**Hand-over after the visit: rolling toy robot**

The customer moulds and assembles plastic toys and sells to toy chains. They want an armoured light-and-sound robot of the bump-and-go kind for children from three years. It rolls about by itself and gets free of walls and chair legs unaided. Volume is 60,000 a year. It is a cheap toy, so price decides close calls.

**Look:** blue armour with red, white and grey details. Visor, chest, belly, feet and weapon light up. At least 30 s of speech and effects. The customer has no paint line and no plastics welding; assembly is by hand at benches.

**Size:** with its weapon on, it fits a carton measuring 370 mm high, 250 mm wide and 180 mm deep inside. At most 900 g with cells.

**Power:** 6 V from AA cells (IEC LR6, up to 14.5 x 50.5 mm), two hours of play. A cell put in backwards must do no harm. The cells are reached only with a tool, and opening them leaves nothing loose to swallow.

**Play**
- Hard indoor floors, tile joints included, at 0.15 to 0.3 m/s. Carpet is not asked for.
- Arms swing by hand from 30 degrees back to 90 forward, and the head turns 25 degrees each way. All stay where they are put.
- It stands on an 8 degree slope with the arms in any position.
- The weapon comes off the right arm and goes back on with at most 30 N, but does not drop out.

**Abuse:** it is sold under ASTM F963. Nothing may break off or expose wires after a 67 N push or pull on either hand or on the weapon's end, or after four drops from 0.9 m onto tiles.

---

**What the loads come to**

My mass budget is 715 g with cells. A first sum of the pieces comes nearer 830 g, so I size the drive for 8 N of weight. The hard cases are a child's. The fist's tip is 135 mm from the shoulder, so 67 N there gives 9 N·m. The weapon's lowest front corner is 157 mm away and gives 10.5 N·m.

**One motor that finds its own way out**

Two motors with bump switches would steer well, but they need a second driver, sensors and logic. I use one 130-size motor and put both driven wheels in a cage that swivels without end. While the wheels roll, their grip holds the cage's heading. When a wall stalls them, the drive shaft carries the cage round until it finds a free direction. No wire enters the cage.

The drive stands in a pod between the feet. In one foot, about 50 mm off centre, its 2.6 N of thrust would turn the robot with 0.13 N·m.

Three spur stages (10:30, 10:30, 10:28, module 0.5) and a 10:17 bevel pair give 42.8:1. At 9,000 rpm the 20 mm wheels turn at 210 rpm, which is 0.22 m/s. At 60 % efficiency the axle gets 1 mN·m x 42.8 x 0.6 = 26 mN·m, and 93 mN·m stalled.

To turn the cage against a wall, one tyre must slip. With 2.7 N on it, friction of 0.8 and a 10 mm offset, that takes 0.8 x 2.7 x 10 / 1.35 = 16 mN·m at the drive shaft. The 1.35 is half of 1 + 1.7, since the shaft's torque turns the cage once and the axle 1.7-fold. The shaft gives 15 mN·m rated and 54 stalled, so the motor slows but does not stop. A full stall puts 93 / 5.8 = 16 N on a bevel tooth, an estimated 27 MPa against moist nylon's yield of about 45. I therefore leave out a slip clutch. Nylon gears run against acetal ones.

The axle runs in two cheeks 1.6 mm wide: 5.3 N / (2 x 2 x 1.6 mm²) = 0.8 MPa at 0.02 m/s, light duty for greased acetal: 0.016 of about 0.1 MPa·m/s.

**Keeping weight on two small wheels**

Four free rollers stand at toes and heels. If all touched a flat floor, any hollow under the pod would unload the drive. Springs would cure that with more parts. Instead the toe rollers stand 0.8 mm clear, which leaves the drive wheels 0.65 mm proud of the line from heel to toe. They then carry an estimated half to two thirds of the weight. Two ribs in the pod cover stand on the gearbox deck beside the swivel and take that load.

**Shoulders and neck**

A plain plastic friction joint goes from tight to loose within a tenth of a millimetre. A 10 x 2 mm rubber ring, squeezed by 0.44 mm at the shoulder and 0.3 mm at the neck, forgives more. The shoulder holds an estimated 0.12 N·m against the arm's 0.05.

The pegs are hollow, and wires run through those of the neck and the right shoulder, so they need stops. An ear on each peg's flange meets a post in the torso: 35 degrees back and 100 forward at the shoulder, 30 each way at the neck. At the shoulder, the weapon's 10.5 N·m at 13 mm radius is 810 N on a face of about 5 x 5 mm, or 32 MPa. That is pressure alone; the ABS post's bending still has to be worked out.

Elbows, wrist, hips, knees and ankles are fixed. Elbows, wrist and hips plug in with eight-sided pegs, 14.4 mm across flats, each with a screwed lug that takes out the play.

The upper arms' shells carry the pegs of shoulder and elbow, and are polycarbonate. In ABS, which yields at about 45 MPa, the shoulder's peg would give way at an estimated 10.7 N·m, hardly more than the weapon's 10.5, and the right elbow's would reach about 42 MPa. Polycarbonate yields at about 60 MPa, so the shoulder's peg holds an estimated 10.7 x 60 / 45 = 14 N·m.

**A weapon that plugs in by its own light guide**

The blaster's pale blue, translucent polycarbonate core carries light from a lamp in the forearm and is also the plug, an I-section of 16 x 12 mm. With 8 mm instead of 12, a sideways 67 N on the weapon's end would bring it to about 60 MPa, which is polycarbonate's yield. Now it sees 67 N x 73 mm / 171 mm³ = 29 MPa. A separate plug would have to share the same hole with the light. Two ramped prongs on the shells hold it: an estimated 10 N in, 18 N out.

**Colour without paint**

Each colour is its own injection moulding, which 60,000 a year supports. Shells are ABS, and on the upper arms blue polycarbonate, 1.8 mm thick with 1 degree of draft. Windows are tinted polycarbonate. Panels that lie on another wall are mostly 1.4 mm. Most shells close on a stepped lip. Snap-fitted shells would save time but could open in a fall, so I use 78 tapping screws of one diameter, driven from behind, below or inside. Several inside corners that take knocks have a 0.9 mm radius.

**Cells, board and wires**

Cells in the feet would lower the centre of gravity by about 24 mm (92 g moved 220 mm in 830 g), but need two doors close to the floor. I put all four in the back, under one door with two tabs and a captive M2.5 screw in a brass insert. Ribs beside each bare plate keep a reversed cell's flat end off it, and a transistor on the board is to block reverse polarity.

One board in the chest is to carry fuses, a 40 s voice chip and the drivers. Battery, motor and speaker plugs each fit only their own socket. Wires run through the neck, the right shoulder and both legs. The battery and motor leads have loops, so that the shells can lie open while they are plugged in.

**Building it and opening it again**

1. Gears drop onto the deck from above, and a lid closes them in. The deck goes into the base, then axle, turntable and pod cover.
2. Legs are closed round their wires, screwed to the feet and then to the base.
3. The torso front is screwed to both hips. Head and arms push into forks that hold them while the leads are plugged in.
4. The torso back closes everything with seven screws, and the same seven open it for repair. Two of them are hidden by the lowest cell.

**Check against the brief**

- Carton: met, 333 x 224 x 162 mm with the weapon on, inside 370 x 250 x 180.
- Mass: to be weighed. About 830 g is inside 900 g but over my own budget.
- Two hours: to be tested. 0.7 A with everything running needs 1.4 Ah, which is close for alkaline cells at that current. The average in play has to be worked out, and running times cut if it is too high.
- Speed: 0.22 m/s by calculation at rated load, but 0.31 at the motor's no-load 12,500 rpm, and 0.3 is the limit. The speed on fresh and tired cells has to be worked out, and the ratio changed to suit. Getting free of walls and chair legs and crossing tile joints are to be tested. The turntable clears the floor by only 1.3 mm, so thick rugs will stop it.
- Arm and head travel: met, the stops lie 5 to 10 degrees beyond what is asked. Holding: to be tested.
- 8 degree slope: to be tested. I estimate 10 with both arms forward.
- Weapon forces: to be tested.
- 67 N on the fist: to be tested. The shoulder peg takes 9 of its estimated 14 N·m, but may still keep a set of a few degrees.
- 67 N on the weapon: to be tested. Up or down, the plug sees 11 MPa, and sideways 29 MPa, against polycarbonate's yield of about 60. The right elbow's peg reaches about 42 of the same 60 MPa, and the shoulder's peg gives way at an estimated 14 N·m, against a load of 10.5. These and the shoulder's stop post are the first pieces to test, and to thicken if they give.
- Drops: missed so far. Roots of ribs and bosses are still sharp in the model, and a fall can start a crack there. How large a radius each can have without a sink mark on the armour has to be worked out, and then the four drops tested.
- Rest of ASTM F963: open. Sound level and the stalled motor's heat have to be worked out with the circuit, then tested.
- Cell access with a tool: met, by one cross-head screw. Captive screw: the grip of the washer on its thread is to be tested. The largest cells just touch the ribs between them, so their fit is to be tried. Reversed cell: to be tested, once the transistor is in.
- Colours without paint, joints without plastics welding: met, no piece needs either. Lights and sound: missed so far. The lamps are placed and wired, and 40 s of sound are planned, but the circuit that drives both has to be worked out and the board's components are still to be chosen. In the model the board carries only its sockets.
- Price: missed so far, and not costed. The 78 screws are the largest labour item I would attack. Which panels can hang on hooks, and which shells can share a screw, without opening in a fall has to be worked out and tried. The model still has all 78.

design.py (build123d, millimetres) builds the pieces and their assembly, and ends with product, the parts list, where each made piece names the folder of its shop programs. Its other words: bodies: what moves as one, the first standing still; joins: how the copies of a body hold; joints: a tree, each at 0 in the pose drawn; holds_by: the pair that keeps a setting, or hand, or load; flexible: thin and springy; stops: copies that meet at the end of a range; couples: gears, screws, belts and cables; rolls: how it runs on the floor; cables: drawn only; order: each copy with the way it comes from, and how far; show: about six seconds of the product at work; set: formed after fitting; along: threaded on before the wire is fixed; yearly: how many are made in a year; spec: the ratings, loads, sizes and flows of such a product; drives: what moves each axis. Part 1 of 4:

FILE: design.py
"""Action Robo: a light-and-sound toy robot with a bump-and-go drive between its feet."""

import math
from collections import namedtuple
from functools import cache
from itertools import pairwise

from build123d import *


# Every moulding is drawn as it lies in its mould, with the pull along Z. A corner of a table is
# (across, up, out of the parting) on head, torso, legs and upper arms, (along, up, outward) on
# forearms, fist and blaster, and (across, back, up) on feet and pod.

# ---------------------------------------------------------------- mouldings in general
WALL = 1.8
COVER_WALL = 1.4  # of plates and windows that lie on another wall
DRAFT = 1.0  # degrees, on the skin
FINE_DRAFT = 0.6  # degrees, on recesses, ribs and bosses
SHUT_LEAN = 3.5  # degrees, where the halves of a mould shut on each other
GAP = 0.15  # round a piece in its recess
BLEND = 0.8  # edge radius of raised details
RELIEF = 0.6  # height of flat details that follow a face
FAR = 70  # further than any wall lies from its parting
FRONT, BACK = 1, -1
LEFT, RIGHT = 1, -1
LEAD_IN = 0.3
GATE_ROOM, GATE_NICK_W = 0.6, 3  # the room beside a panel for what is left of its gate
COVE, RIM_BREAK = WALL / 2, 0.7  # the radius of inside corners that take a knock, and the chamfer with which a panel's rim clears it
LIP_T, LIP_H, LIP_PLAY, REBATE_H = 0.8, 1.2, 0.1, 1.35  # the inner part of a front half's wall stands on into a rebate in the back half
SEAT_GAP = 0.1  # between a limb and the wall that it is keyed into
ON_BASE = Align.CENTER, Align.CENTER, Align.MIN
UNDER = Align.CENTER, Align.CENTER, Align.MAX

# Tapping screws 2.6 and their bosses
SCREW_D, SCREW_HEAD_D, SCREW_HEAD_H = 2.6, 4.9, 2.1
SCREW_L, ANKLE_SCREW_L = 8, 10
PILOT_D, PILOT_DEEPEST, CLEAR_D, BOSS_D = 2.05, 20, 2.9, 5.4
WELL_D, WELL_WALL, SPIGOT = 5.6, 1.3, 1.0

LED_D, LED_H, LED_FLANGE_D, LED_FLANGE_H, LED_LEGS, LED_PITCH = 5.0, 8.6, 5.8, 1.0, 4.0, 2.5  # T-1 3/4 lamp
LED_HOLE_D = LED_D + 0.1

Form = namedtuple("Form", "corners radius level flipped at angle", defaults=(False, (0, 0), 0))


def form(*corners, radius=WALL, level=0):
    """One armour plate or mass: its corners and edge radius. One with a radius under the wall stays solid."""
    return Form(corners, radius, level)


def across(*corners):
    """The corners and their mirror images about the centre plane."""
    return (*corners, *((-c[0], *c[1:]) for c in corners[::-1] if c[0]))


def through(*corners):
    """The corners and their mirror images about the parting."""
    return (*corners, *((u, v, -h) for u, v, h in corners if h))


def pair(*forms):
    """Each form on the left and on the right."""
    return (*forms, *(f._replace(flipped=True) for f in forms))


def swung(corners, at, angle):
    """Corners turned about the pull, and moved to a place."""
    c, s = math.cos(math.radians(angle)), math.sin(math.radians(angle))
    return tuple((at[0] + p[0] * c - p[1] * s, at[1] + p[0] * s + p[1] * c, *p[2:]) for p in corners)


def set_at(forms, at, angle):
    return tuple(f._replace(at=at, angle=angle) for f in forms)


def rectangle(u0, u1, v0, v1):
    return ((u0, v0), (u1, v0), (u1, v1), (u0, v1))


def slope(degrees):
    return math.tan(math.radians(degrees))


# ---------------------------------------------------------------- head (heights from the neck)
NECK_Z = 279
HELMET = (
    form(*across((24.5, 45, 8), (24.5, 45, -13), (24.5, 3, 12), (24.5, 3, -13), (21, 52, 9), (21, 52, -13), (12, 42, 24), (16, 26, 29), (12, 8, 29), (19, 46, -24), (19, 8, -24)), radius=9),  # skull
    form(*across((22, 27, 19), (22, 46, 14), (22, 46, -6), (17.5, 53.5, 10), (17.5, 53.5, -10), (16.5, 52.7, 20), (13.5, 47.5, 28), (9, 38, 33.5), (6, 22, 35), (18, 28, 28), (20, 43, 22), (13, 48, -19)), radius=8),  # forehead
    form(*across((7.5, 29, 36), (7, 32, 35.7), (15.5, 29.5, 31), (15, 33, 30.6), (20.5, 31.5, 24), (20, 35.5, 23.5), (22.6, 33, 15), (22.2, 37, 15)), radius=1.2),  # brim
    form(*across((28, 18, 6), (28, 7.5, 6), (28, 18, -7), (28, 7.5, -7), (25, 25, 4), (25, 25, -8), (25, 4.5, 10), (23, 4.5, -12), (14, 0.6, 26), (14, 0.6, -8), (21, 15, 23), (18.5, 6.5, 27), (8, 12, 34), (7, 0.6, 35), (18, 8, -19)), radius=2.5),  # jaw
    form(*across((5, 1, 38), (5.5, 11, 39), (8, 0.9, 33), (8, 14, 33), (6, 15.5, 35))),  # chin
    *pair(
        form((26, 42, 4), (26, 42, -7), (26.3, 30, 6), (26.3, 30, -8), (22, 49.5, 6), (22, 49.5, -8), (23, 28.5, 12), (23, 43, 12), (16, 50.5, 5), (16, 50.5, -7), (20, 29, 0), radius=BLEND),  # ear plate
        form((5, 13.5, 36), (6, 16.5, 35), (19, 25, 24), (22.5, 22, 21), (20, 16, 25), (12, 12.5, 32.5), (23, 31, 16), (19, 31, 22), radius=BLEND),  # cheek
        form((7, 1.5, 36.5), (7, 8, 37), (15, 10, 32.5), (15, 2.5, 31.5), (18, 12, 27.5), (17.5, 4, 26.5), radius=BLEND),  # breather
    ),
)
BROW_PLATE = across((6.2, 31.5), (4.2, 37))
VISOR_SEAT = 19
VISOR_OUTLINE = across((5, 15.5), (9, 20.5), (13.5, 23), (18, 26), (18, 32), (10, 29.8))
VISOR_FACE = (form(*across((3, 12, 33), (4, 34, 34), (12, 34, 31), (12, 16, 30), (22, 35, 22), (22, 18, 22)), radius=2.5, level=VISOR_SEAT - 4),)

# ---------------------------------------------------------------- torso (heights from the floor)
CHEST_X, PELVIS_X, BACKPACK = 51.5, 13.5, -33
TORSO = (
    form(*across(*through((CHEST_X, 238, 16), (CHEST_X, 273, 15), (47, NECK_Z, 13), (44, 224, 15)), (26, NECK_Z, 22), (32, NECK_Z, -24), (14, 271, 41), (15, 254, 46),
                 (38, 271, 29), (41, 255, 32), (27, 234, 35), (12, 228, 41), (37, 226, 25), (48, 240, 26), (38, 272, -27), (38, 228, -27))),  # chest
    form(*across((10, 275, 51), (13, 271, 52), (13, 253, 53), (9, 248, 53), (14, 277.5, 36), (18, 270, 40), (17, 248, 40))),  # lens housing
    form(*across(*through((34, 234, 12), (34, 210, 12)), (16, 234, 30), (16, 192, 27), (26, 234, -20), (18, 194, -18))),  # waist
    form(*across((PELVIS_X, 205, 27), (PELVIS_X, 200, 30), (PELVIS_X, 184, 30), (9, 172, 30), (PELVIS_X, 165, 13), (PELVIS_X, 165, -13), (9, 160, 16), (9, 160, -14), (PELVIS_X, 205, -23), (PELVIS_X, 180, -23), (9, 166, -20))),  # pelvis
    form(*across((9, 171, 27), (9, 163, 24), (11, 174, 20), (11, 162, 18)), radius=BLEND),  # lip under the belt plate
    form(*across((31, 277, BACKPACK), (31, 207, BACKPACK), (12, 200, BACKPACK), (31.7, 278, -29), (31.7, 206, -29), (13, 198, -29))),  # battery housing
    *pair(
        form((16, 267, 42), (21, 271, 37), (35.5, 283, 16), (40, 283, 19), (45, 280, 14), (33, 287.5, -2), (40, 290.5, 0), (46, 284, 0), (33, 288, -16), (41, 290.5, -16),
             (46, 283, -18), (30, 276, -24), (44, 272, -22), (16, 257, 42), (44, 260, 20), (27, 260, -10)),  # collar
        form((32, 254, 38.5), (45, 252, 33), (46, 240, 30.5), (36, 234, 35), (27, 244, 40), (30, 257, 33), (48, 255, 27), (49.5, 238, 23), (36, 230, 28), (23, 244, 35)),  # breast plate
        form((36, 219, 9), (36, 219, -10), (41, 209, 8), (41, 209, -10), (39, 203.5, 8), (39, 203.5, -10), (29, 217, 22), (34, 205.5, 22), (8, 198, 37), (14, 186.5, 30), (8, 186, 32),
             (8, 200, -21), (14, 186.5, -19), (8, 186, -19), (29, 217, -20), (33, 205, -19)),  # belt
    ),
)
TORSO_COVES = across(  # the middles of the inside corners that are rounded
    (0, 274, 40), (12, 275, 30), (0, 252, 40), (31, 248, 37.5), (27.5, 244, 37),  # round the lens and behind the breast plates
    (0, 228.5, 30), (0, 226.5, 28), (19, 232, 30), (31, 230, 28), (42, 226, 7), (34, 226, 10), (32, 221, 10),  # under the chest
    (33, 215, 14), (31, 214, 13.5), (31, 214, 17.5), (30.5, 213, 19.5), (24.5, 207, 25), (18, 200, 30), (13.5, 188.5, 28), (10, 179.5, 28))  # along the belt
TORSO_BACK_COVES = across((30.5, 250, -25), (33.5, 229.5, -25), (30.5, 228, -19.5), (32.5, 216.5, -12), (0, 208, -31), (0, 202, -31))  # round the battery bay
LENS_Z, LENS_SEAT = 262.5, 42
LENS_OUTLINE = swung(across((5.5, -10), (9.5, -6), (9.5, 6), (5.5, 10)), (0, LENS_Z), 0)
LENS_TOP, LENS_RING_D, LENS_EYE_D, LENS_PIP = 52, 12.5, 7, 7.6
CHEST_PLATE_SEAT = 32
CHEST_PLATE_OUTLINE = across((5, 224.8), (14, 226.3), (28, 234.5), (14.5, 255.5), (10, 250))
CHEST_PLATE_FACE = (
    form(*across((11, 247, 55), (11, 222, 51.5), (13, 259, 50), (31, 233, 35), (24, 222, 39), (22, 256, 43)), level=CHEST_PLATE_SEAT - 4),
    form(*across((6, 231.5, 54.5), (7, 221, 54), (7.5, 233, 50)), radius=BLEND, level=CHEST_PLATE_SEAT - 4),
)
ABDOMEN_SEAT = 12
ABDOMEN_OUTLINE = across((14, 199.2), (30, 215.5), (35, 219), (35, 224.5), (25, 232.7), (14, 226.2), (5, 224.3))  # in the middle it keeps clear of the chest plate's gate
ABDOMEN_RECESS = across((4, ABDOMEN_OUTLINE[0][1] - GATE_ROOM), *ABDOMEN_OUTLINE[:7])  # the room for the window's gate lies under the belt plate
ABDOMEN_FACE = (
    form(*across((7, 236, 43), (7, 197, 33), (24, 236, 32), (22, 203, 26), (37, 232, 15), (37, 212, 14)), level=ABDOMEN_SEAT - 4),
    *(form(*across((7, z, h), (7, z + 5, h + 0.5), (8, z - 2.5, h - 4), (8, z + 7, h - 3)), radius=BLEND, level=ABDOMEN_SEAT - 4) for z, h in ((202, 37.5), (211, 40), (220, 42.5))),
    *pair(*(form((5, z, h), (5, z + 4.5, h + 0.5), (x, z + rise, h - fall), (x, z + rise + 4, h - fall), (5, z - 2, h - 3.5), (x + 2, z + rise - 1, h - fall - 4), (x + 2, z + rise + 6, h - fall - 4), (5, z + 6.5, h - 3),
                 radius=BLEND, level=ABDOMEN_SEAT - 4) for z, h, x, rise, fall in ((202.5, 37, 20, 7, 5.5), (211.5, 39.5, 25, 10, 8.5)))),
)
BELT_PLATE_SEAT = 29.5
BELT_PLATE = (form(*across((15, 199, 36), (16, 194, 35), (13, 185.5, 34), (7, 177, 35), (4, 175.5, 35.5), (6.5, 189, 42), (12.5, 197.5, 39), (5, 180, 39.5)), level=BELT_PLATE_SEAT),)

# ---------------------------------------------------------------- left leg (heights from the floor)
ANKLE_Z, HIP_Z, HIP_FACE = 48, 176, PELVIS_X + SEAT_GAP
KNEE, SHIN_LEAN = (42.2, 116), 4.3  # the lower leg is symmetric about this line
THIGH = (
    form(*through((20, 187.5, 12), (38, 200.5, 9), (47, 194, 11), (55, 134, 11), (22, 132, 11), (18.5, 158, 9), (19.5, 170, 12)), (26, 186, 20), (41, 190, 20), (29, 134, 20), (48, 134, 20), (27, 186, -19), (41, 190, -19), (30, 134, -18), (47, 134, -18)),
    form(*through((HIP_FACE, 184.5, 8), (HIP_FACE, 167.5, 8), (HIP_FACE, 180, 11.5), (HIP_FACE, 172, 11.5), (28, 190, 9), (28, 164, 9), (28, 182, 18), (28, 170, 18))),  # hip drum
    form((21, 176, 21), (22, 187, 19), (30, 193.5, 19), (35.5, 186, 24), (36, 177, 26), (26, 177, 26), (27, 187, 25), (22, 170, 10), (36, 170, 10), radius=3),  # hip ball
    form((31, 195.5, 20), (39, 197, 19), (44, 191, 20), (45.5, 176, 21), (35, 174, 26), (34, 187, 25), (39, 193, 24), (41, 176, 25.5)),  # hip guard
    form((28, 174.5, 29), (39, 176.5, 30), (32, 151, 27), (43, 152, 27), (24, 177, 21), (43, 180, 22), (28, 149, 20), (48, 151, 20)),  # front ridge
    *(form((u, 153, 26.5), (u + 2.5, 153, 26.5), (u + 1.5, 137, 22), (u + 4, 137, 22), (u - 2, 153, 19), (u + 6, 137, 19), radius=BLEND) for u in (28.5, 43)),  # its two horns
    form(*through((42, 192, 13), (53.5, 194, 10), (61, 156, 10), (47, 153.5, 14), (51, 188, 14), (57, 158, 14))),  # side plate
    form((21, 173, 17), (27, 172, 23), (30, 150, 22), (26, 144, 20), (21, 147, 15), radius=BLEND),  # inner plate
)
SHIN = (  # from the knee
    form(*across((17, 25, 9), (17, 25, -3), (17, 23, -12), (23, 20, 9), (23, 20, -3), (23, 17, -12), (26.5, -6, 9), (26.5, -6, -12), (25, -32, 9), (25, -32, -12), (16, 24, 22), (21, 12, 22), (22, -6, 22), (16, -4, 28), (19, -27, 22), (9, -36, 26),
                 (14, 18, -24), (17, -6, -30), (14, -32, -25))),  # knee and calf
    form(*across((26, -26, 8), (26, -26, -10), (24, -58, 8), (24, -58, -10), (14, -76, 8), (14, -76, -10), (8, -28, 28), (8, -76, 19), (19, -28, 22), (16, -62, 18), (12, -28, -25), (10, -76, -21))),  # shin
    form(*across((8, -24, 37.5), (7.5, -29, 37), (13, -19, 33), (12, -27, 33), (6, -35, 34), (17, -12, 26), (15, -29, 26), (8, -40, 27))),  # step under the knee plate
    *pair(form((22, 18, 9), (22, 18, -3), (22, 14, -16), (29, 14, 7), (29, 14, -3), (29, 10, -15), (33, 5, 5), (33, 5, -3), (33, 2, -13), (33, -24, 5), (33, -24, -13), (26.5, -32, 6), (26.5, -32, -14), (27, 10, 14), (27, -21, 14), (18, 12, 15), (18, -27, 15), (26, 8, -21), (26, -21, -21), (18, 0, -21))),  # calf pod
)
CALF_POD_ROOM = form(*SHIN[3].corners, (18, 18, 9), (18, 18, -3), (18, 8, -17))  # at the back, a pod's room opens into the calf's and leaves no fin between them
SHIN_STEP = across((5, -29.8), (10, -22))  # a second step, on the one under the knee plate
LEG_COVES = {  # the middles of the inside corners that are rounded
    FRONT: ((40.5, 138, 19), (57.5, 135.5, 19), (55.7, 139, 19.2), (24, 133, 19), (25.4, 136.8, 19.2), (44, 89.5, 35.5),  # behind the knee plate
            (65, 89, 14.5), (24, 85.5, 14.5), (59, 87.5, 22), (29.5, 85, 22)),  # in the shin
    BACK: ((44.5, 86, -23.5), (26.5, 84.5, -17.5), (62.5, 87.5, -17.5), (17, 124, -17), (66, 127.5, -17))}
KNEE_SEAT = 21
KNEE_OUTLINE = across((7.2, -24.3), (16.8, -3), (16.2, 25.5))
KNEE_WINDOW = across((6.2, 1), (9.2, 22.5))
KNEE_FACE = (form(*across((9, 0, 42), (10.5, 23.5, 37), (5.5, -27, 38), (19, -3, 29), (18.5, 24, 24), (10.5, 28, 34), (12, -27, 32)), level=KNEE_SEAT - 4),)
KNEE_CAP_H = (40, 35.5)  # the blue island in the plate's window: its height at the bottom and the top
KNEE_SLOT = across((1.3, 3), (3.2, 16))
KNEE_NICK_X, KNEE_NICK = 11, across((0, -0.9), (1.9, 1))  # two nicks in the plate's top edge

# ---------------------------------------------------------------- left upper arm (heights from the shoulder)
SHOULDER_Z, ARM_POSE = 258, {LEFT: 17, RIGHT: 0}  # degrees forward of hanging
ELBOW, SPLAY = (77, -57), 13  # the forearm hangs outward by SPLAY
ELBOW_DECK = 19  # from the elbow up to the face between forearm and upper arm
ARMOUR_X = 58
UPPER_ARM = (
    form((ARMOUR_X, 26, 30), (ARMOUR_X, 39, -8), (ARMOUR_X, 39, -17), (ARMOUR_X, 28, -28), (ARMOUR_X, -4, 26), (ARMOUR_X, -6, -24), (70, 27, 33), (68, 41, -8), (68, 41, -17), (71, 29, -29), (73, -9, 27), (74, -10, -26),
         (75, 35, -12), (101, 9, 17), (101, 9, -19), (101, 3, 18), (94, -21, 9), (94, -21, -14), (82, -19, 17), (82, -19, -19)),  # shoulder armour
    form(*through((100.5, 18, 5), (105.5, 10, 4), (105.5, 0, 4), (99, -17, 5), (91, -21, 6), (102, 8, 9), (96, -16, 9), (88, 6, 9), (86, -14, 9))),  # side ridge
    *set_at((form(*through((-19, ELBOW_DECK + SEAT_GAP, 9), (12.5, ELBOW_DECK + SEAT_GAP, 11), (-12, ELBOW_DECK + SEAT_GAP, 17), (6, ELBOW_DECK + SEAT_GAP, 17), (14, 32, 11), (-17.5, 30, 12), (-10, 62, 11), (-2, 60, 19), (11, 58, 19), (15, 58, 13))),), ELBOW, SPLAY),  # arm
    form((63, -13, 24), (76, -13, 24), (75, -26, 23), (66, -27, 23), (60, -6, 18), (79, -6, 18), (79, -31, 16), (63, -33, 16)),  # biceps
)
BICEPS_PAD, ARM_PLATE = ((66, -15.5), (73, -15.5), (72, -22.5), (68, -22.5)), ((65, -28), (78, -28), (77.5, -35), (68, -37))
UPPER_ARM_COVES = ((83.5, 14, -23), (70.5, 23.5, -26.5), (96, 4.5, -18), (98, 3, -12), (87, -18, -15.5))  # the inside corners that are rounded in the back of the shoulder armour
INSERT_SEAT = ((71, 26), (102, 3))  # the slope that carries the red insert
RIDGE_TOP = 14  # the side ridge ends in a land beside the insert, and not in a feather edge
INSERT = (  # (across, back, up)
    form((71.3, -30, 27.5), (71.3, -8, 35), (71.3, 15, 37), (71.3, 26, 30), (85, -13, 31), (85, 13, 32.5), (95, -15, 22.5), (95, 14, 24.5), (99.5, -16, 8), (99.5, 17, 8), (87, -22.5, 20), (87, 21, 21), radius=3, level=-2),
)

# ---------------------------------------------------------------- forearms (along the forearm from the elbow, up, outward)
ELBOW_BEND = {LEFT: 42, RIGHT: 71}  # moulded in
FOREARM_T, WRIST = -4, 48  # the forearm's own axis lies under the elbow; it ends at the wrist
ELBOW_BLOCK = form(*through((-13, ELBOW_DECK, 8), (13, ELBOW_DECK, 8), (-8, ELBOW_DECK, 14), (8, ELBOW_DECK, 14), (-17, 6, 9), (17, 6, 9), (-9, -4, 16), (9, -4, 16)))
FOREARM = (
    form(*through((-19, 4, 8), (-19, -13, 8), (-4, 16, 9), (-4, -25, 9), (16, 18, 9), (16, -25, 9), (42, 12, 8), (42, -20, 8), (-15, 0, 15), (-15, -10, 15), (-3, 6, 21), (-3, -15, 21), (16, 6, 21), (16, -15, 21), (42, 3, 16), (42, -11, 16)), radius=5),  # barrel
    form(*through((35, 15, 9), (45, 15, 9), (WRIST, 12.5, 8), (35, -23, 9), (45, -23, 9), (WRIST, -20.5, 8), (35, 4, 19.5), (45, 4, 19), (WRIST, 3, 16.5), (35, -12, 19.5), (45, -12, 19), (WRIST, -11, 16.5))),  # cuff
    form(*through((12, 21, 6), (33, 19, 6), (38, 14, 8), (9, 16, 9), (12, 8, 9), (36, 6, 8))),  # top plate
    form(*through((37, 17, 5.5), (44, 17, 5.5), (46.5, 14, 7), (35.5, 14, 7), (36, 8, 7), (46, 8, 7)), radius=BLEND),  # bridge on the cuff
    form(*through((-8, -24, 8), (-3, -31, 6), (14, -31, 6), (22, -23, 8), (-6, -16, 8), (20, -16, 8))),  # elbow fin
    form((6, 2, -23), (6, -11, -23), (30, 0, -21), (30, -9, -21), (2, 5, -19), (2, -14, -19), (34, 3, -16), (34, -12, -16), radius=BLEND),  # inner plate
)
FOREARM_RIBS = [((15, t), (34, t - 3), (34, t - 1.8), (15, t + 1.2)) for t in (8.4, 11.4)]  # along the barrel, on both sides of the top plate
GUARD_SEAT, WING_T = 17, 22.6
GUARD = (form((-27, 6, 29), (-14, 21, 24), (-3, 24.5, 21), (21, 24.5, 20), (33, -3, 21), (33, -15, 21), (8, -23, 22), (-20, -15, 27), (-23, 3, 34), (-15, -8, 36), (-10, 10, 33), (12, -7, 29), (12, 8, 27), radius=2.5, level=GUARD_SEAT),)
GUARD_WING = (  # the left guard alone reaches over the top of its forearm
    form(*((s, t, h) for t in (WING_T, 25.2) for s, h in ((-2.5, 20), (20, 19), (20, 11), (-2.5, 11))), radius=BLEND, level=GUARD_SEAT),
    form(*((s, t, h) for t in (22.8, 25.4) for s, h in ((-2, 18.5), (13, 18.5), (7, 5), (1, -3), (-2, -3))), radius=BLEND, level=GUARD_SEAT),
)
WING_PAD = form(*through((-1, 22.2, 11), (13, 22.2, 11), (17, 16, 12), (-1, 8, 13), (15, 8, 13)))
FINGER_T, FINGER_PITCH = -21, 8
FINGER = form(*((s, t, h) for t in (0, 8.6) for s, h in ((66, 15.5), (76, 13), (79.5, 7), (78.5, -7), (73, -11), (67, -11))),
              *((s, t, h) for t in (2, 6.6) for s, h in ((67, 19), (78.5, 15.5), (82.7, 8), (81.7, -7.5), (75, -13.7), (67, -14.5))), radius=BLEND)
FIST = (
    form((WRIST + SEAT_GAP, 7, 10), (WRIST + SEAT_GAP, -16, 10), (WRIST + SEAT_GAP, 7, -11), (WRIST + SEAT_GAP, -16, -11), (55, 10, 15), (55, -19, 15), (68, 10, 17.5), (68, -20, 17.5), (77, 9.5, 14), (77, -20, 14), (81, 9.5, 7), (81, -20, 7),
         (81, 9.5, -7), (81, -20, -7), (74, 9, -12), (74, -20, -12), (58, -19, -14), radius=3),  # hand
    form((WRIST + 1.5, 15, 9), (WRIST + 1.5, 15, -9), (60, 16, 9), (60, 16, -9), (WRIST + 1.5, 2, 10.5), (61, 2, 10.5), (WRIST + 1.5, 2, -10.5), (61, 2, -10.5)),  # plate over the thumb's root
    form((55, 12.5, -6), (55, 11, -14), (75, 12, -6), (73, 10, -15), (54, 1, -15.5), (73, 1, -16.5), (76, 2, -8)),  # thumb
    form((56, 12.5, 6), (57, 12, 14), (75, 12.5, 6), (73, 11.5, 15), (56, 2, 16), (74, 2, 16.5)),  # first knuckle
    *(FINGER._replace(at=(0, FINGER_T + k * FINGER_PITCH)) for k in range(4)),
)
GRIP_HOLE = ((62, 73), 3)  # from and to along the fist, half width
BLASTER = (
    form(*through((WRIST + 0.3, 13, 7), (61, 16, 7), (64, 12, 7), (WRIST + 0.3, -20, 8), (63, -21, 8), (WRIST + 0.3, 4, 15), (62, 5, 15.5), (WRIST + 0.3, -12, 15), (62, -12, 15.5))),  # collar
    form(*through((52.5, 16, 3.5), (61, 18, 3.5), (65, 13.5, 4), (50.5, 13, 4.5), (52, 12, 5), (63, 11, 5)), radius=BLEND),  # rear sight
    form(*through((56, 9, 7), (56, -19, 8), (100, 4, 7), (100, -18, 8), (56, 1, 13), (56, -12, 13), (96, -2, 12.5), (96, -13, 12.5))),  # receiver
    form(*through((70, 15, 5), (112, 13.5, 4.5), (117, 11, 4.5), (117, -1.5, 5), (66, 8, 10), (113, 9, 9), (113, 0.5, 9), (66, -3, 10))),  # barrel
    form(*through((84, -8, 9), (115, -9, 8), (120, -13, 7), (119, -21, 7), (92, -23.5, 7), (82, -19, 8), (88, -12.5, 13.5), (115, -13, 12), (115, -19, 12), (92, -20, 13))),  # under-barrel
    *(form(*through((s, -12, 15), (s + 2, -12, 15), (s + 2, -17, 13.5), (s, -17, 13.5), (s - 0.5, -10, 12), (s + 2.5, -19.5, 10)), radius=BLEND) for s in (69, 74, 79)),  # cooling ribs
)

# ---------------------------------------------------------------- left foot and pod (heights from the floor)
SOLE_Z, SEAM_Z = 6, 18
FOOT_X, TOE_Y = 50.5, -63
SOLE_OUTLINE = ((32, TOE_Y), (69, TOE_Y), (82.5, -44), (88, 28), (76, 47), (35, 47), (25, 36), (25, -46))
SOLE = form(*((x, y, z) for x, y in SOLE_OUTLINE for z in (SOLE_Z, SEAM_Z + 3.5)), level=SEAM_Z)
DRUM, DRUM_X, DRUM_D, DRUM_H = (2, 43), 74.5, 30, 12
FOOT = (
    SOLE,
    form((35, -59.5, 22), (66, -59.5, 22), (78, -42, 22), (83, 26, 22), (73, 42, 22), (37, 42, 22), (26, 32, 22), (26, -45, 22), (37, -51.5, 31.5), (64, -51.5, 31.5), (72.5, -40, 30.5), (77, -14, 26), (77.5, 22, 25.5), (70, 37, 26.5), (38, 37, 26.5), (28, -39, 31), level=SEAM_Z),  # welt
    form(*((x, y, z) for x, y in ((34, -60.8), (67, -60.8), (79.6, -42.6), (84.8, 26.6), (74, 43.8), (36.4, 43.8), (25.6, 33.4), (25.6, -45.4)) for z in (SEAM_Z + 2, SEAM_Z + 4.9)), radius=BLEND, level=SEAM_Z),  # bead round the welt
    form((42, -49, 32), (59, -49, 32), (42, -35, 40.5), (59, -35, 40.5), (32, -41, 31), (69, -41, 31), (29, -28, 33), (72, -28, 33), (36, -24, 41), (65, -24, 41), radius=3, level=SEAM_Z),  # toe cap
    form((44.5, -42, 38), (56.5, -42, 38), (42.5, -34, 41.8), (58.5, -34, 41.8), (43, -44, 34), (58, -44, 34), radius=BLEND, level=SEAM_Z),  # tongue
    form((36, -24, ANKLE_Z), (65, -24, ANKLE_Z), (28, -12, ANKLE_Z), (72, -12, ANKLE_Z), (28, 14, ANKLE_Z), (72, 14, ANKLE_Z), (36, 26, ANKLE_Z), (64, 26, ANKLE_Z), (26.8, -26, 36), (74, -24, 36), (26.8, 22, 34), (74, 22, 34), (36, 36, 30), (66, 36, 30), level=SEAM_Z),  # ankle
    form(*((x, DRUM[0] + 16 * math.cos(math.radians(a)), DRUM[1] + 16 * math.sin(math.radians(a))) for x in (70.4, DRUM_X) for a in range(0, 181, 20)), radius=BLEND, level=SEAM_Z),  # cheek behind the drum
)
INSTEP_SEAT, INSTEP_BACK = 33, -22.3
INSTEP = (form(*swung(across((9.5, -33.5, 41.5), (9.5, -26, 53.5), (10, INSTEP_BACK, 53.5), (20.5, -33, 35.5), (21.5, INSTEP_BACK, 37), (17.5, INSTEP_BACK, 48.5), (18, -31, 42)), (FOOT_X, 0), 0), level=INSTEP_SEAT),)
POD_OUTLINE = across((10, -56), (19, -49.5), (24.4, -39), (24.4, 27), (15, 35))
POD_BAND = form(*((x, y, z) for x, y in POD_OUTLINE for z in (SOLE_Z, SEAM_Z + 2.5)), level=SEAM_Z)
POD = (
    POD_BAND,
    form(*across((23.8, -27, 46), (23.8, 18, 45), (16, -24, 53), (16, 22, 52), (10, -41, 44), (18.5, -44, 30), (23.8, -33, 36), (13, 31, 42), (21, 26, 24)), level=SEAM_Z),  # body
    form(*across((10, -45.5, 41.5), (11, -53, 29), (10, -54, 21), (16.5, -48, 24), (15, -43, 37), (10, -34, 42)), level=SEAM_Z),  # hood
    form(*across((6, -48.5, 40), (7, -54.8, 30.5), (4, -55.2, 22), (8, -47, 39), (8.5, -54, 28)), radius=BLEND, level=SEAM_Z),  # shield
    form(*across((3, -55.6, 28.5), (3, -55.7, 20), (3, -50, 29)), radius=BLEND, level=SEAM_Z),  # its key
    *pair(
        form((9, -23, 55.5), (16.5, -22, 55.5), (9, 22, 54.5), (16.5, 21, 54.5), (8, -32, 48), (18.5, -28, 48), (8, 27, 47), (18.5, 24, 47), level=SEAM_Z),  # rail
        form((9.8, -46.6, 41.3), (12.4, -44.6, 41.3), (10.4, -53.6, 28.5), (14, -51, 28.5), (12.4, -41, 38), (14.4, -48, 28), radius=BLEND, level=SEAM_Z),  # frame, with a groove between it and the shield
        form((9.5, -55, 20), (12.5, -52.8, 25), (17.5, -49.3, 25), (18, -47, 24), (11, -50, 24.5), radius=BLEND, level=SEAM_Z),  # bumper horn
    ),
)
WEB = form(*across(*((40, y, z) for y in (-44, 30) for z in (SOLE_Z, SEAM_Z))), level=SEAM_Z)  # ties the pod's floor to both soles


# ---------------------------------------------------------------- pegs: stations of (into the holding wall, radius)
PEG_COLLAR_R, PEG_FLANGE_R, PEG_PLAY, EAR_AT = 11, 10, 0.15, 2.5
STOP_FOOT, STOP_BEVEL = 6.5, 29  # where the stop post starts above the parting, and the lean in degrees of its radial face
RING_BORE, RING_CORD, RING_BEHIND = 10, 2, 2.3  # O-ring 10 x 2, this far behind the flange
CRADLE_HALF, CRADLE_HORNS, SADDLE_HALF = 9, 6.5, 4.5
PEG = (-0.4, -0.2, 2.1, 2.25)  # the collar's end, the journal's two ends and the flange's start
PEG_STUB = ((-RING_BEHIND, PEG_FLANGE_R), (-2.1, 6.2), (-1.35, 6.2), (-1.25, RING_BORE / 2), (1.25, RING_BORE / 2), (1.3, 5.7), (2.4, 5.7), (3, 5.1), (3.1, 3))  # from the ring
PEG_BORE, STUB_BORE_R = (-2.6, -2.4, 2.4, 2.6), 3.3  # the same four places inside
KEY_R, KEY_PLAY = 7.8, 0.04  # eight flats locate the limb and take its heavy loads
KEY = ((2.05, KEY_R), (2.2, 9.5), (4, 9.5), (4.2, 5))
LUG, LUG_SCREW, LUG_ROOT, LUG_HALF = (2.4, 10.7), (7.6, -9), 6.1, 3.2  # a lug on each keyed peg is screwed tight to a boss, so that the joint has no play
ELBOW_LUG_ROOT, ELBOW_MOUTH_R = 4.2, 4  # the elbow's lug stands nearer the axis, on an inner flange, and leaves the boss its length
Swivel = namedtuple("Swivel", "stop turn squeeze ear_r ring_at journal_r bore_r collar_wall")  # the two sides of the stop post, the range, the squeeze on the friction ring, the ear's radius, the ring's place, the journal, its bore, and the collar's wall
NECK = Swivel((-1.5, 1.5), (-30, 30), 0.15, 13, 8.6, 7.5, 4.5, WALL)
SHOULDER = Swivel((-7.5, -4), (-35, 100), 0.22, 15.5, 10, 9, 5.5, 3)
NECK_COLLAR, SHOULDER_COLLAR, KEY_ROOT = 3.5, 7.5, 1.5

# ---------------------------------------------------------------- screws (place, and height of the joint) and lamps
HELMET_POSTS = ((-17, 12.5, 4), (17, 12.5, 4), (0, 46.5, 4))
TORSO_POSTS = across((37.5, 273, 4), (39.5, 234, 7), (12, 218, 0), (0, 168.5, 4))
HIP_RIB, HIP_RIB_H = ((25, 174.4), (35, 175.5), (43.5, 177.1), (43.5, 178.6), (35, 177.1), (25, 176)), 17.5  # inside the thigh, where the front ridge meets hip ball and hip guard
LEG_POSTS = ((34.5, 168, 0), (42.5, 111, 0), (45.8, 68, 2))
ARM_POSTS = ((80, 7, -2.6), (70, -22, 0))  # the first passes through the insert's tongue
FOREARM_POSTS = ((-4, -11, 0), (21, 7, 0))
FIST_POSTS = ((64, -8, 0),)
BLASTER_POSTS = ((56.5, 8.8, 0), (95, -15.5, 0))
FOOT_POSTS = ((35, -37, SEAM_Z), (68, -36, SEAM_Z), (39, 27, SEAM_Z))
POD_POSTS = across((17.4, -19.5, SEAM_Z + 10), (14, 21, SEAM_Z + 10))
CHEST_PLATE_SCREWS, ABDOMEN_SCREWS, BELT_PLATE_SCREW = across((10, 238)), across((10, 207.5)), (0, 188.5)
VISOR_SCREWS, LENS_SCREWS = across((12.5, 26.5)), across((6, LENS_Z))
PANEL_SCREWS = (CHEST_PLATE_SCREWS, CHEST_PLATE_SEAT), (ABDOMEN_SCREWS, ABDOMEN_SEAT), ([BELT_PLATE_SCREW], BELT_PLATE_SEAT), (LENS_SCREWS, LENS_SEAT)
VISOR_GATE, LENS_GATE, BELT_PLATE_GATE = ((0, min(y for _, y, *_ in outline)) for outline in (VISOR_OUTLINE, LENS_OUTLINE, BELT_PLATE[0].corners))  # under each panel
KNEE_GATE, INSTEP_GATE = (0, KNEE_OUTLINE[0][1]), (FOOT_X, INSTEP_BACK)
KNEE_SCREW, GUARD_SCREWS, INSTEP_SCREW = (0, -13.5), ((-4, 1), (12, -7)), (FOOT_X, -29)
ANKLE_X, ANKLE_SCREW_Y, ANKLE_BOSS_H, ANKLE_WIRE_D, ANKLE_KERB_H = 47.3, 15.8, 10.5, 10, 3
VISOR_LAMP, ABDOMEN_LAMPS = (0, 25), across((0, 213.5), (23, 222))

# ---------------------------------------------------------------- speaker, board, switch and cells
SPEAKER_AT, SPEAKER_SEAT = (0, 26), -20
SPEAKER_D, SPEAKER_H, SPEAKER_OPEN, SPEAKER_CUP = 28, 5, 24, 13.5
SPEAKER_RIM, SPEAKER_RIM_H, SPEAKER_TRAY, SPEAKER_FLOOR, SPEAKER_VENT = 2, 0.6, 2.6, 22, 2.2
GRILLE_D, GRILLE_RINGS = 2, ((0, 1), (4.2, 6), (8.4, 12))
BOARD_L, BOARD_W, BOARD_T, BOARD_Z, BOARD_SEAT, BOARD_HOLE_X = 60, 28, 1.6, 250, 17.6, 26
Series = namedtuple("Series", "name pitch ends width height plugged amps")  # ends: what a socket is longer than its ways; plugged: its height with the plug in
PH, XH = Series("PH", 2, 1.9, 4.5, 6, 8, 2), Series("XH", 2.5, 2.4, 5.75, 7, 9.8, 3)  # JST PH and XH
PLUG_GRIP, WIRE_SOCKET_L = 0.04, 11
# Battery, motor and speaker each have a plug that fits no other socket. Only lamps share a size, and each of their pins has a resistor or is a return.
CONNECTORS = {"Narrow": (PH, 2), "Drive": (PH, 3), "Wide": (PH, 4), "Head": (PH, 5), "Battery": (XH, 2)}  # series, ways
SOCKETS = {  # place on the board, kind
    "chest": (-19, 10, "Narrow"), "abdomen": (-7, 10, "Wide"), "head": (6, 10, "Head"), "blaster": (19, 10, "Narrow"),
    "left leg": (-17, -10, "Wide"), "motor": (-6, -10, "Drive"), "battery": (5, -10.1, "Battery"), "right leg": (17, -10, "Wide")}
SWITCH_Z, SWITCH_SEAT = 190.5, -23 + WALL
SWITCH_L, SWITCH_W, SWITCH_H, SWITCH_LEVER, SWITCH_TRAVEL, SWITCH_PIN_PITCH, SWITCH_PIN_L = 12.7, 6.9, 8, (4, 3, 4), 4, 4.7, 3.2
SWITCH_SCREWS = ((0, -6.8), (0, 6.8))
CELL_D, CELL_L, CELL_PITCH = 14.3, 50.3, 15.5  # IEC LR6 (AA), 14.5 x 50.5 at most
BAY_X, BAY_Z, BAY_FLOOR, DOOR_SEAT = 28.6, 210, -15.3, -30.6
BAY_OUTLINE = rectangle(-BAY_X, BAY_X, BAY_Z, BAY_Z + 4 * CELL_PITCH)
CELL_ZS = [BAY_Z + (k + 0.5) * CELL_PITCH for k in range(4)]
CELL_H = (BAY_FLOOR + DOOR_SEAT) / 2
CONTACT_T, CONTACT_H, CONTACT_W, CONTACT_BAR, CONTACT_X, CONTACT_R = 0.5, 15, 6.4, 3, BAY_X + GAP, 0.4
TAG_W, TAG_L, TAG_FOLD, TAG_EYE_D = 3.5, 4, 60, 1.2  # each tag passes the bay's floor, and is folded over behind it
TAG_BEND_AT = BAY_FLOOR + WALL - CELL_H - 0.35
TAG_END = TAG_BEND_AT + math.radians(TAG_FOLD) * 1.5 * CONTACT_T + TAG_L  # in the flat blank
TAG_EYE = (0, TAG_END - TAG_W / 2)
CONTACT_LEG = across((CONTACT_W / 2, CONTACT_BAR - CONTACT_H / 2), (CONTACT_W / 2, CONTACT_H / 2), (TAG_W / 2, CONTACT_H / 2), (TAG_W / 2, TAG_END))
BRIDGE_OUTLINE = (((CELL_PITCH + CONTACT_W) / 2, -CONTACT_H / 2), *swung(CONTACT_LEG[1:], (CELL_PITCH / 2, 0), 0), *swung(CONTACT_LEG[:-1], (-CELL_PITCH / 2, 0), 0), (-(CELL_PITCH + CONTACT_W) / 2, -CONTACT_H / 2))
END_OUTLINE = CONTACT_LEG
POLARITY_STEP = 0.6  # the ribs beside a plate stand this far proud of it: an LR6's 1 mm button reaches the plate, its flat end does not
SPRING_D, SPRING_WIRE, SPRING_COILS, SPRING_FREE = 4.6, 0.4, 4, 11
SPRING_L = 2 * (CONTACT_X - CONTACT_T) - CELL_L
DOOR_TOP, DOOR_SCREW, DOOR_TAB_X, DOOR_TAB = 273.4, (0, 205.5), 18, (12, 2.2, 1.1)
DOOR_THREAD, DOOR_SCREW_L, DOOR_INSERT_D, DOOR_INSERT_L = 2.5, 10, 3.5, 5  # an M2.5 screw in a heat-set brass insert: the door is opened at every change of cells
DOOR_WASHER_D, DOOR_WASHER_T, DOOR_WASHER_ROOM = 4.4, 0.5, (4.8, 2.8)  # it grips the thread, and keeps the screw in the door
DOOR_RIBS = -BAY_X, -DOOR_TAB_X, 0, DOOR_TAB_X, BAY_X
DOOR_OUTLINE = across((11.5, 201), (30.5, 207.5), (30.5, DOOR_TOP))

# ---------------------------------------------------------------- inside the limbs
TONGUE_W, TONGUE_T = 10, 2
PLUG_HALF, PLUG_L, RAIL_W, RAIL_END = (8, 6), 22, 3.5, 68  # the blaster's plug is 16 x 12: two rails that the light guide's web ties into an I-beam
PLUG_PLAY, SOCKET_RIB_S, BLASTER_RIB_S = 0.1, 27.5, 64.5
PRONG_L, PRONG_W, PRONG_T, BARB, CATCH_S = 13, 8, 1.2, 0.65, 38.2
BLASTER_LAMP_S = 18
CORE_T = 3
CORE_OUTLINE = ((WRIST - PLUG_L, -9), (WRIST - PLUG_L, 1), (RAIL_END + 1, 1), (76, 12), (108, 11.5), (115, 9), (115, -8), (118.5, -10.2), (118, -19), (108, -19), (104, -9))
CORE_SIGHT = ((78, 11), (106, 10.5), (106, 14.4), (78, 15.4)), 2.2  # outline and half width of the parts that show
CORE_JAW = ((117.5, -10.5), (120.8, -11.5), (119.8, -22), (116.5, -22)), 5
CORE_SIDE = rectangle(84, 96, -7.4, -4.6), 13
MUZZLE_T, MUZZLE = 5, ((114.5, 3), (114.7, 4.5), (117.4, 4.5), (118.5, 3), (118.8, 1))

# ---------------------------------------------------------------- inside the feet
ROLLER_D, ROLLER_W, PIN_D, PIN_L = 16, 5, 2, 14
TOE_LIFT = 0.8  # the toe pair stands clear, so that the drive wheels are proud and keep their load in a hollow or a tile's joint, and catches the toy early when it leans forward
ROLLERS = ((55, -52, ROLLER_D / 2 + TOE_LIFT), (56, 36, ROLLER_D / 2))
TOE_LAMP = (ROLLERS[0][0], -44, 24.5)
TOE_PANE_HALF, TOE_PANE_Z, TOE_PANE_T, NOTCH_LEAN = 16.8, 8, 1.7, 3
TOE_LIGHT_HALF, TOE_LIGHT = 13.8, ((-58, 23.6), (-52.4, 30.2))  # the upper pane, from its foot to its top
DRUM_RIBS, TREAD_PROUD = 12, 0.4
DRUM_TAB, DRUM_TAB_Y, DRUM_TAB_DROP, ANKLE_LAMP_X = (6, 10.2), 8, 4.2, 70  # two tabs reach in under the lamp, and the front one is screwed
DRUM_SCREW = (67.5, DRUM[0] - DRUM_TAB_Y, DRUM[1] - DRUM_TAB_DROP)

# ---------------------------------------------------------------- bump-and-go drive
MODULE, PRESSURE, SHIFT, BACKLASH = 0.5, 20, 0.3, 0.08  # pinions are shifted out, wheels in
PINION_Z, IDLER_Z, OUTPUT_Z = 10, 30, 28
# The last stage is a straight bevel pair with 3 mm of face. The stalled motor puts 16 N and 27 MPa on a tooth, a turn at a wall 8 MPa, so it needs no slip clutch.
BEVEL_MODULE, BEVEL_Z, CROWN_Z = 0.8, 10, 17
RATIO = (IDLER_Z / PINION_Z) ** 2 * OUTPUT_Z / PINION_Z * CROWN_Z / BEVEL_Z  # from the motor to the axle
BEVEL_R, BEVEL = 4.95, (4.3, 7.3, 8.3, 9.4)  # from the cones' apex: the teeth's two ends, the back of their disc, the end of the hub
CROWN_FACE, CROWN = (4.5, 7.1), (2, 5.15, 6.1)  # the teeth's inner and outer radius; from the apex: their two ends, the back of their disc
CROWN_WEB, CROWN_HUB, CHEEK = 1.8, 5.9, (6.25, 7.85, 3.5)
SHAFT_D, SHAFT_CHAMFER, PRESS_BORE, RUN_BORE = 2, 0.2, 1.95, 2.12  # the shafts are knurled to 2.1 under each pressed gear and wheel, and drawn plain
SWIVEL_Y = -35
IDLER2_Y = SWIVEL_Y + MODULE * (PINION_Z + OUTPUT_Z) / 2
IDLER1_Y = IDLER2_Y + MODULE * (PINION_Z + IDLER_Z) / 2
MOTOR_Y = IDLER1_Y + MODULE * (PINION_Z + IDLER_Z) / 2
MOTOR_D, MOTOR_FLATS, MOTOR_L, MOTOR_CAP, MOTOR_SHAFT_L, MOTOR_TAB_X = 20.1, 15.1, 25, 5, 9, 6.6  # 130 size
MOTOR_BOSS, MOTOR_REAR_BOSS = (6.1, 1.6), (9.9, 2.3)
MOTOR_TOP, MOTOR_GRIP = 36.5, 0.04
MOTOR_RPM, MOTOR_TORQUE, MOTOR_STALL, GEAR_EFFICIENCY = 9000, 0.001, 0.0036, 0.6
PINION_H, MOTOR_PINION_AT = 4.5, 41
IDLER1, IDLER1_PIN = (38.4, 41.5, 44.2), 16  # bottom, wheel's bottom, top; the pin's length
IDLER2, IDLER2_PIN = (29, 33.2, 38.8, 40.8), 22  # bottom, pinion's top, wheel's bottom, top
PIN_TOP, PIN_SEAT_D, PIN_BOSS_D = 46.3, 1.98, 5
OUTPUT = (29.5, 32.5, 34.5)  # bottom, top of the teeth, top of the hub
DRIVE_SHAFT_L = 29
WHEEL_D, HUB_D, TYRE_BORE, TYRE_W, WHEEL_X, WHEEL_FLANGE = 20, 16, 15.6, 3.6, 8.2, 0.9
HUB_RIBS = 12  # they bite into the tyre
AXLE_Z, AXLE_L = WHEEL_D / 2, 2 * (WHEEL_X + TYRE_W + WHEEL_FLANGE)
TURNTABLE_D, TURNTABLE = 40, (1.3, 3.3, 5.1)  # underside, face that takes the cage, top of the rim
CAGE_TOP, STEM_D, STEM_TOP, CAGE_OPENING_D = 22.2, 7, 29.4, 35.6
CAGE_FLANGE_D, CAGE_FLANGE = 36.6, (8.3, 9.9)  # it lies over the base's floor, which takes a pull on the turntable
CAGE_OUTSIDE = ((TURNTABLE[1], 17), (CAGE_FLANGE[0], 17.1), (CAGE_FLANGE[0], CAGE_FLANGE_D / 2), (CAGE_FLANGE[1], CAGE_FLANGE_D / 2 - 0.05), (CAGE_FLANGE[1], 17.3), (13.9, 17.2), (18, 15.7),
                (CAGE_TOP - 0.3, 12.8), (CAGE_TOP - 0.3, 5.5), (CAGE_TOP, 5.5))
CAGE_INSIDE = ((TURNTABLE[1] - 1, 15.95), (13.5, 15.8), (17.3, 14.4), (20.7, 12))
CAGE_ROOM = ((SEAM_Z - 1, 17.3), (CAGE_TOP, 13.9))  # in the pod cover; as in the base, the cage runs clear when the wheels' push tilts it
CAGE_POSTS = ((0, -10.6, 6.5), (0, 10.6, 6.5))
DECK_Z, LID_Z, LID_STEP, LID_TOP = 26.8, 28.6, 43.1, 48.3  # the deck's two faces, and the lid's two heights
DECK_OUTLINE = across((5, -45.5), (11, -40), (16.8, -32), (16.8, -28), (12.6, -24), (12.6, -16), (21.6, -13.6), (21.6, 5.5), (10, 8), (3, 13.2))
GEARBOX_LID = (
    form(*across((4.4, -45, 34.5), (9.9, -39.5, 34.5), (4, -42, 37.3), (9, -37, 37.3), (9.9, -27, 37.3)), level=LID_Z),  # over the output gear
    form(*across((4, -38.3, LID_STEP), (10.5, -31, LID_STEP), (10.5, -16, LID_STEP)), level=LID_Z),  # over the second idler
    form(*across((4, -30.2, 45.5), (4, -27, LID_TOP), (10.5, -19, LID_TOP), (10.5, -10, LID_TOP), (4, 0.5, LID_TOP), (14.2, -12, 39.5), (14.2, 0, 39.5), (9, 6.2, 39.5)), level=LID_Z),  # over the first idler and the motor
)
LID_SCREWS, LID_EAR_R = across((13.5, -30), (0, 9.6)), 3
EAR_X, EAR_YS, RIB_TOP = 17.4, (-10, 2), 15
EARS = across(*((EAR_X, y) for y in EAR_YS))
DECK_RIB_X, DECK_RIB_T = 11, 1.2  # two ribs in the pod cover stand on the deck beside the swivel, and take the wheels' load
MOTOR_SOCKET_AT = (33, -4)  # under the left foot


# ================================================================ features that the pieces share
def convex(points):
    """The convex outline round some points, anticlockwise."""
    def chain(row):
        out = []
        for p in row:
            while len(out) > 1 and (out[-1][0] - out[-2][0]) * (p[1] - out[-2][1]) - (out[-1][1] - out[-2][1]) * (p[0] - out[-2][0]) < 1e-6:
                out.pop()
            out.append(p)
        return out[:-1]

    row = sorted({(round(p[0], 9), round(p[1], 9)) for p in points})
    return chain(row) + chain(row[::-1])


def sides(outline):
    """Each side's first corner and outward normal."""
    ends = list(zip(outline, (*outline[1:], outline[0])))
    way = math.copysign(1, sum(a[0] * b[1] - a[1] * b[0] for a, b in ends))
    return [(a, Vector(b[1] - a[1], a[0] - b[0]).normalized() * way) for a, b in ends]

def grown(outline, by):
    edges = sides(outline)
    return [tuple(Vector(*p) + (m + n) * (by / (1 + m.dot(n))))[:2] for (_, m), (p, n) in zip(edges[-1:] + edges, edges)]


@cache
def skeleton(f):
    """A form's corners, drawn in by its edge radius, and the outline on the parting that gives every side its draft."""
    heights = [c[2] - f.level for c in f.corners]
    heights = [h and h * (1 - f.radius / (max(heights) if h > 0 else -min(heights))) for h in heights]
    columns = []
    for column in list(zip(*f.corners))[:2]:
        low, high = min(column), max(column)
        under, over = (f.radius + max(way * (c - end) + abs(h) * slope(DRAFT) for c, h in zip(column, heights)) for way, end in ((-1, low), (1, high)))
        columns.append([low + under + (c - low) * (1 - (under + over) / (high - low)) for c in column])
    points = list(zip(*columns, heights))
    waist = rectangle(-500, 500, -500, 500)
    for _, n in sides(convex(points)):
        reach = max(n.X * u + n.Y * v + abs(h) * slope(DRAFT) for u, v, h in points)
        kept = []
        for p, q in zip(waist, (*waist[1:], waist[0])):
            s, t = (n.X * c[0] + n.Y * c[1] - reach for c in (p, q))
            kept += [p] * (s <= 0) + ([tuple(p[k] + (q[k] - p[k]) * s / (s - t) for k in (0, 1))] if s * t < 0 else [])
        waist = kept
    return [(u, v, h + f.level) for u, v, h in points if h], waist


def flat_sided(outlines):
    """The solid that some flat faces enclose."""
    return Solid(Shell([Face(Wire.make_polygon(outline)) for outline in outlines]))


@cache
def facets(f):
    """The faceted solid through a form's skeleton, one face to a plane."""
    points, waist = skeleton(f)
    corners, faces = [Vector(p) for p in (*points, *((u, v, f.level) for u, v in waist))], {}
    middle = sum(corners, Vector()) / len(corners)
    with BuildPart() as wrapped:
        ConvexPolyhedron(corners)
    for face in wrapped.faces():
        at, normal = face.center(), face.normal_at()
        plane = Plane(at, z_dir=normal * math.copysign(1, normal.dot(at - middle)))
        on = tuple(k for k, c in enumerate(corners) if abs((c - at).dot(normal)) < 1e-7)
        flat = {(round((corners[k] - at).dot(plane.x_dir), 9), round((corners[k] - at).dot(plane.y_dir), 9)): corners[k] for k in on}
        faces[on] = [flat[p] for p in convex(flat)]
    return flat_sided(faces.values())


@cache
def mass(f, inset=0):
    """A form with its edges blended; with an inset of one wall, the room inside it."""
    if f.at != (0, 0) or f.angle:
        return Pos(*f.at) * Rot(0, 0, f.angle) * mass(f._replace(at=(0, 0), angle=0), inset)
    if f.flipped:
        return mass(f._replace(flipped=False), inset).mirror(Plane.YZ)
    return facets(f).offset_3d([], f.radius - inset, tolerance=1e-6, kind=Kind.ARC) if f.radius > inset else facets(f)


def footprint(f):
    """The outline that a form covers on its parting, without its shortest sides."""
    waist = skeleton(f)[1]
    return grown([p for p, q in zip(waist, waist[1:] + waist[:1]) if math.dist(p, q) > 0.5], f.radius)


def united(shapes):
    *rest, last = (solid for shape in shapes for solid in shape.solids())
    return Part(last.fuse(*rest).solids())


def masses(forms):
    return [mass(f, 0) for f in forms]


@cache
def skin(forms):
    return united(masses(forms))


@cache
def room(forms, wall=WALL):
    return united(mass(f, wall) for f in forms if f.radius >= WALL)


def prism(outline, start, end, grow=0.0, draft=FINE_DRAFT):
    """An outline drawn out along the pull. It narrows from start to end by the draft; a negative draft widens it."""
    near, far = ([(u, v, h) for u, v in grown(outline, by)] for h, by in ((start, grow), (end, grow - abs(end - start) * slope(draft))))
    return flat_sided([near, far, *([near[k - 1], near[k], far[k], far[k - 1]] for k in range(len(near)))])


def embossed(f, outlines, side=FRONT):
    """Flat plates and ribs that follow a form's face."""
    reach = max(side * c[2] for c in f.corners) + 2 * RELIEF
    with BuildPart() as raised:
        add([prism(outline, 0, side * reach, reach * slope(FINE_DRAFT)) for outline in outlines])
        add(mass(f, -RELIEF), mode=Mode.INTERSECT)
    return raised.solids()


def through_parting(outline, half):
    """An outline drawn out to both sides of the parting, with draft."""
    return united([prism(outline, 0, half), prism(outline, 0, -half)])


def lathed(profile, at, arc=360):
    """A closed profile of (along, radius) turned about the X axis of a plane."""
    return Solid.revolve(Face(Wire.make_polygon([at.from_local_coords(corner) for corner in profile])), arc, Axis(at.origin, at.x_dir))


def spindle(stations, at):
    """A solid of revolution through stations of (along, radius)."""
    return lathed([(stations[0][0], 0), *stations, (stations[-1][0], 0)], at)


def upright(at, level=0, side=1):
    """A plane whose X runs along the pull, from a place at a height."""
    return Plane((at[0], at[1], level), x_dir=(0, 0, side), z_dir=(0, 1, 0))


def lying(at, angle, level=0):
    """A plane whose X lies in the parting."""
    return Plane((at[0], at[1], level), x_dir=swung([(1, 0, 0)], (0, 0), angle)[0], z_dir=(0, 0, 1))


def post(at, diameter, start, end, draft=0.0):
    """A round post or pin along the pull, widening from start to end by the draft."""
    return spindle([(0, diameter / 2), (abs(end - start), diameter / 2 + abs(end - start) * slope(draft))], upright(at, start, math.copysign(1, end - start)))


def octagonal(stations, at):
    """The same with eight flats, and corners on the parting."""
    with BuildPart() as keyed:
        for along, radius in stations:
            with BuildSketch(Plane(at.origin + at.x_dir * along, x_dir=at.y_dir, z_dir=at.x_dir)):
                RegularPolygon(radius, 8)
        loft(ruled=True)
    return keyed.part


def ceiling(inside, at, side):
    """How far a room reaches along the pull at a place."""
    return side * max(side * point.Z for point, _ in inside.find_intersection_points(Axis((at[0], at[1], 0), (0, 0, 1))))


def pilot(at, mouth, end):
    """A screw's pilot hole, with its lead-in."""
    depth, r = min(abs(end - mouth), PILOT_DEEPEST), PILOT_D / 2
    return spindle([(-0.2, r + LEAD_IN + 0.2), (LEAD_IN, r), (depth, r - depth * slope(FINE_DRAFT))], upright(at, mouth, math.copysign(1, end - mouth)))


def well_bore(at, side):
    """The socket for the other half's boss, the screw's clearance hole and the well for its head."""
    socket = BOSS_D / 2 + 0.1
    return spindle([(-SPIGOT - 0.1, socket + LEAD_IN), (LEAD_IN - SPIGOT, socket), (0, socket), (0, CLEAR_D / 2), (WALL, CLEAR_D / 2), (WALL, WELL_D / 2), (FAR, WELL_D / 2 + FAR * slope(FINE_DRAFT))], upright(at, at[2], side))


def seam(forms, side, ports, recess=None):
    """The room and the inner part of its wall, just behind the parting: the back half loses it as a rebate, the front half keeps it as a lip that stops at each port."""
    outer, depth = (WALL - LIP_T, LIP_H) if side == FRONT else (WALL - LIP_T - LIP_PLAY, REBATE_H)
    breaks = [(convex([(corner.X, corner.Y) for corner in section(port, Plane.XY.offset(0.05), mode=Mode.PRIVATE).vertices()]), LIP_PLAY) for port in ports if side == FRONT]
    gaps = [prism(outline, 1, -2 * depth, gap, -FINE_DRAFT) for outline, gap in (*breaks, *([(recess, GAP + outer)] if recess else []))]
    layer = prism(rectangle(-450, 450, -450, 450), -depth, 0.5, draft=0)
    band = united(mass(f, outer) & layer for f in forms if f.radius >= WALL and min(c[2] for c in f.corners) < 0)
    return band.cut(*gaps) if gaps else band


def edges_at(shape, places):
    """The edges whose middles lie nearest to some places."""
    middles = [(edge.center(), edge) for edge in shape.edges()]
    return [min(middles, key=lambda middle: (middle[0] - Vector(place)).length)[1] for place in places]


def pocket(top, outline, floor, rounded=()):
    """A panel's recess. Its floor is rounded into the wall along a run of its corners."""
    with BuildPart() as recess:
        add(prism(outline, floor, top, GAP, -FINE_DRAFT))
        if rounded:
            fillet(edges_at(recess, [((a[0] + b[0]) / 2, (a[1] + b[1]) / 2, floor) for a, b in pairwise(rounded)]), COVE)
    return recess.part


def void(inside, side, level=0, recesses=(), tapped=(), wells=(), keep=(), lip=None, coves=()):
    """All that is cut from a skin to leave the shell on one side of its parting.

    recesses: as for pocket. tapped, wells: place and joint height of the bosses that screws bite into, and of
    the wells that take the screws' heads and locate the other half's bosses. keep: ribs and pads that stay in the room. lip: the seam.
    coves: the room's edges that are rounded.
    """
    bosses = [post(p, BOSS_D, p[2], level + side * FAR, FINE_DRAFT) for p in tapped]
    tubes = [post(p, WELL_D + 2 * WELL_WALL, p[2] - side * SPIGOT, level + side * FAR, FINE_DRAFT) for p in wells]
    housings = [prism(outline, floor - side * WALL, level + side * FAR, GAP + WALL, -FINE_DRAFT) for outline, floor, *_ in recesses]
    hollow = inside.cut(*housings) if housings else inside
    if coves:
        hollow = hollow.fillet(COVE, edges_at(hollow, coves))
    pilots = [pilot(p, p[2], ceiling(hollow, p, side)) for p in tapped]
    other_half = prism(rectangle(-450, 450, -450, 450), level, level - side * 2 * FAR, draft=0)
    if lip:
        other_half = other_half.cut(lip) if side == FRONT else other_half.fuse(lip)
    hollow = united([other_half, hollow])
    if bosses or tubes or keep:
        hollow = hollow.cut(*(solid for shape in (*bosses, *tubes, *keep) for solid in shape.solids()))
    return [*hollow.solids(), *(pocket(level + side * FAR, *recess) for recess in recesses), *pilots, *(well_bore(p, side) for p in wells)]
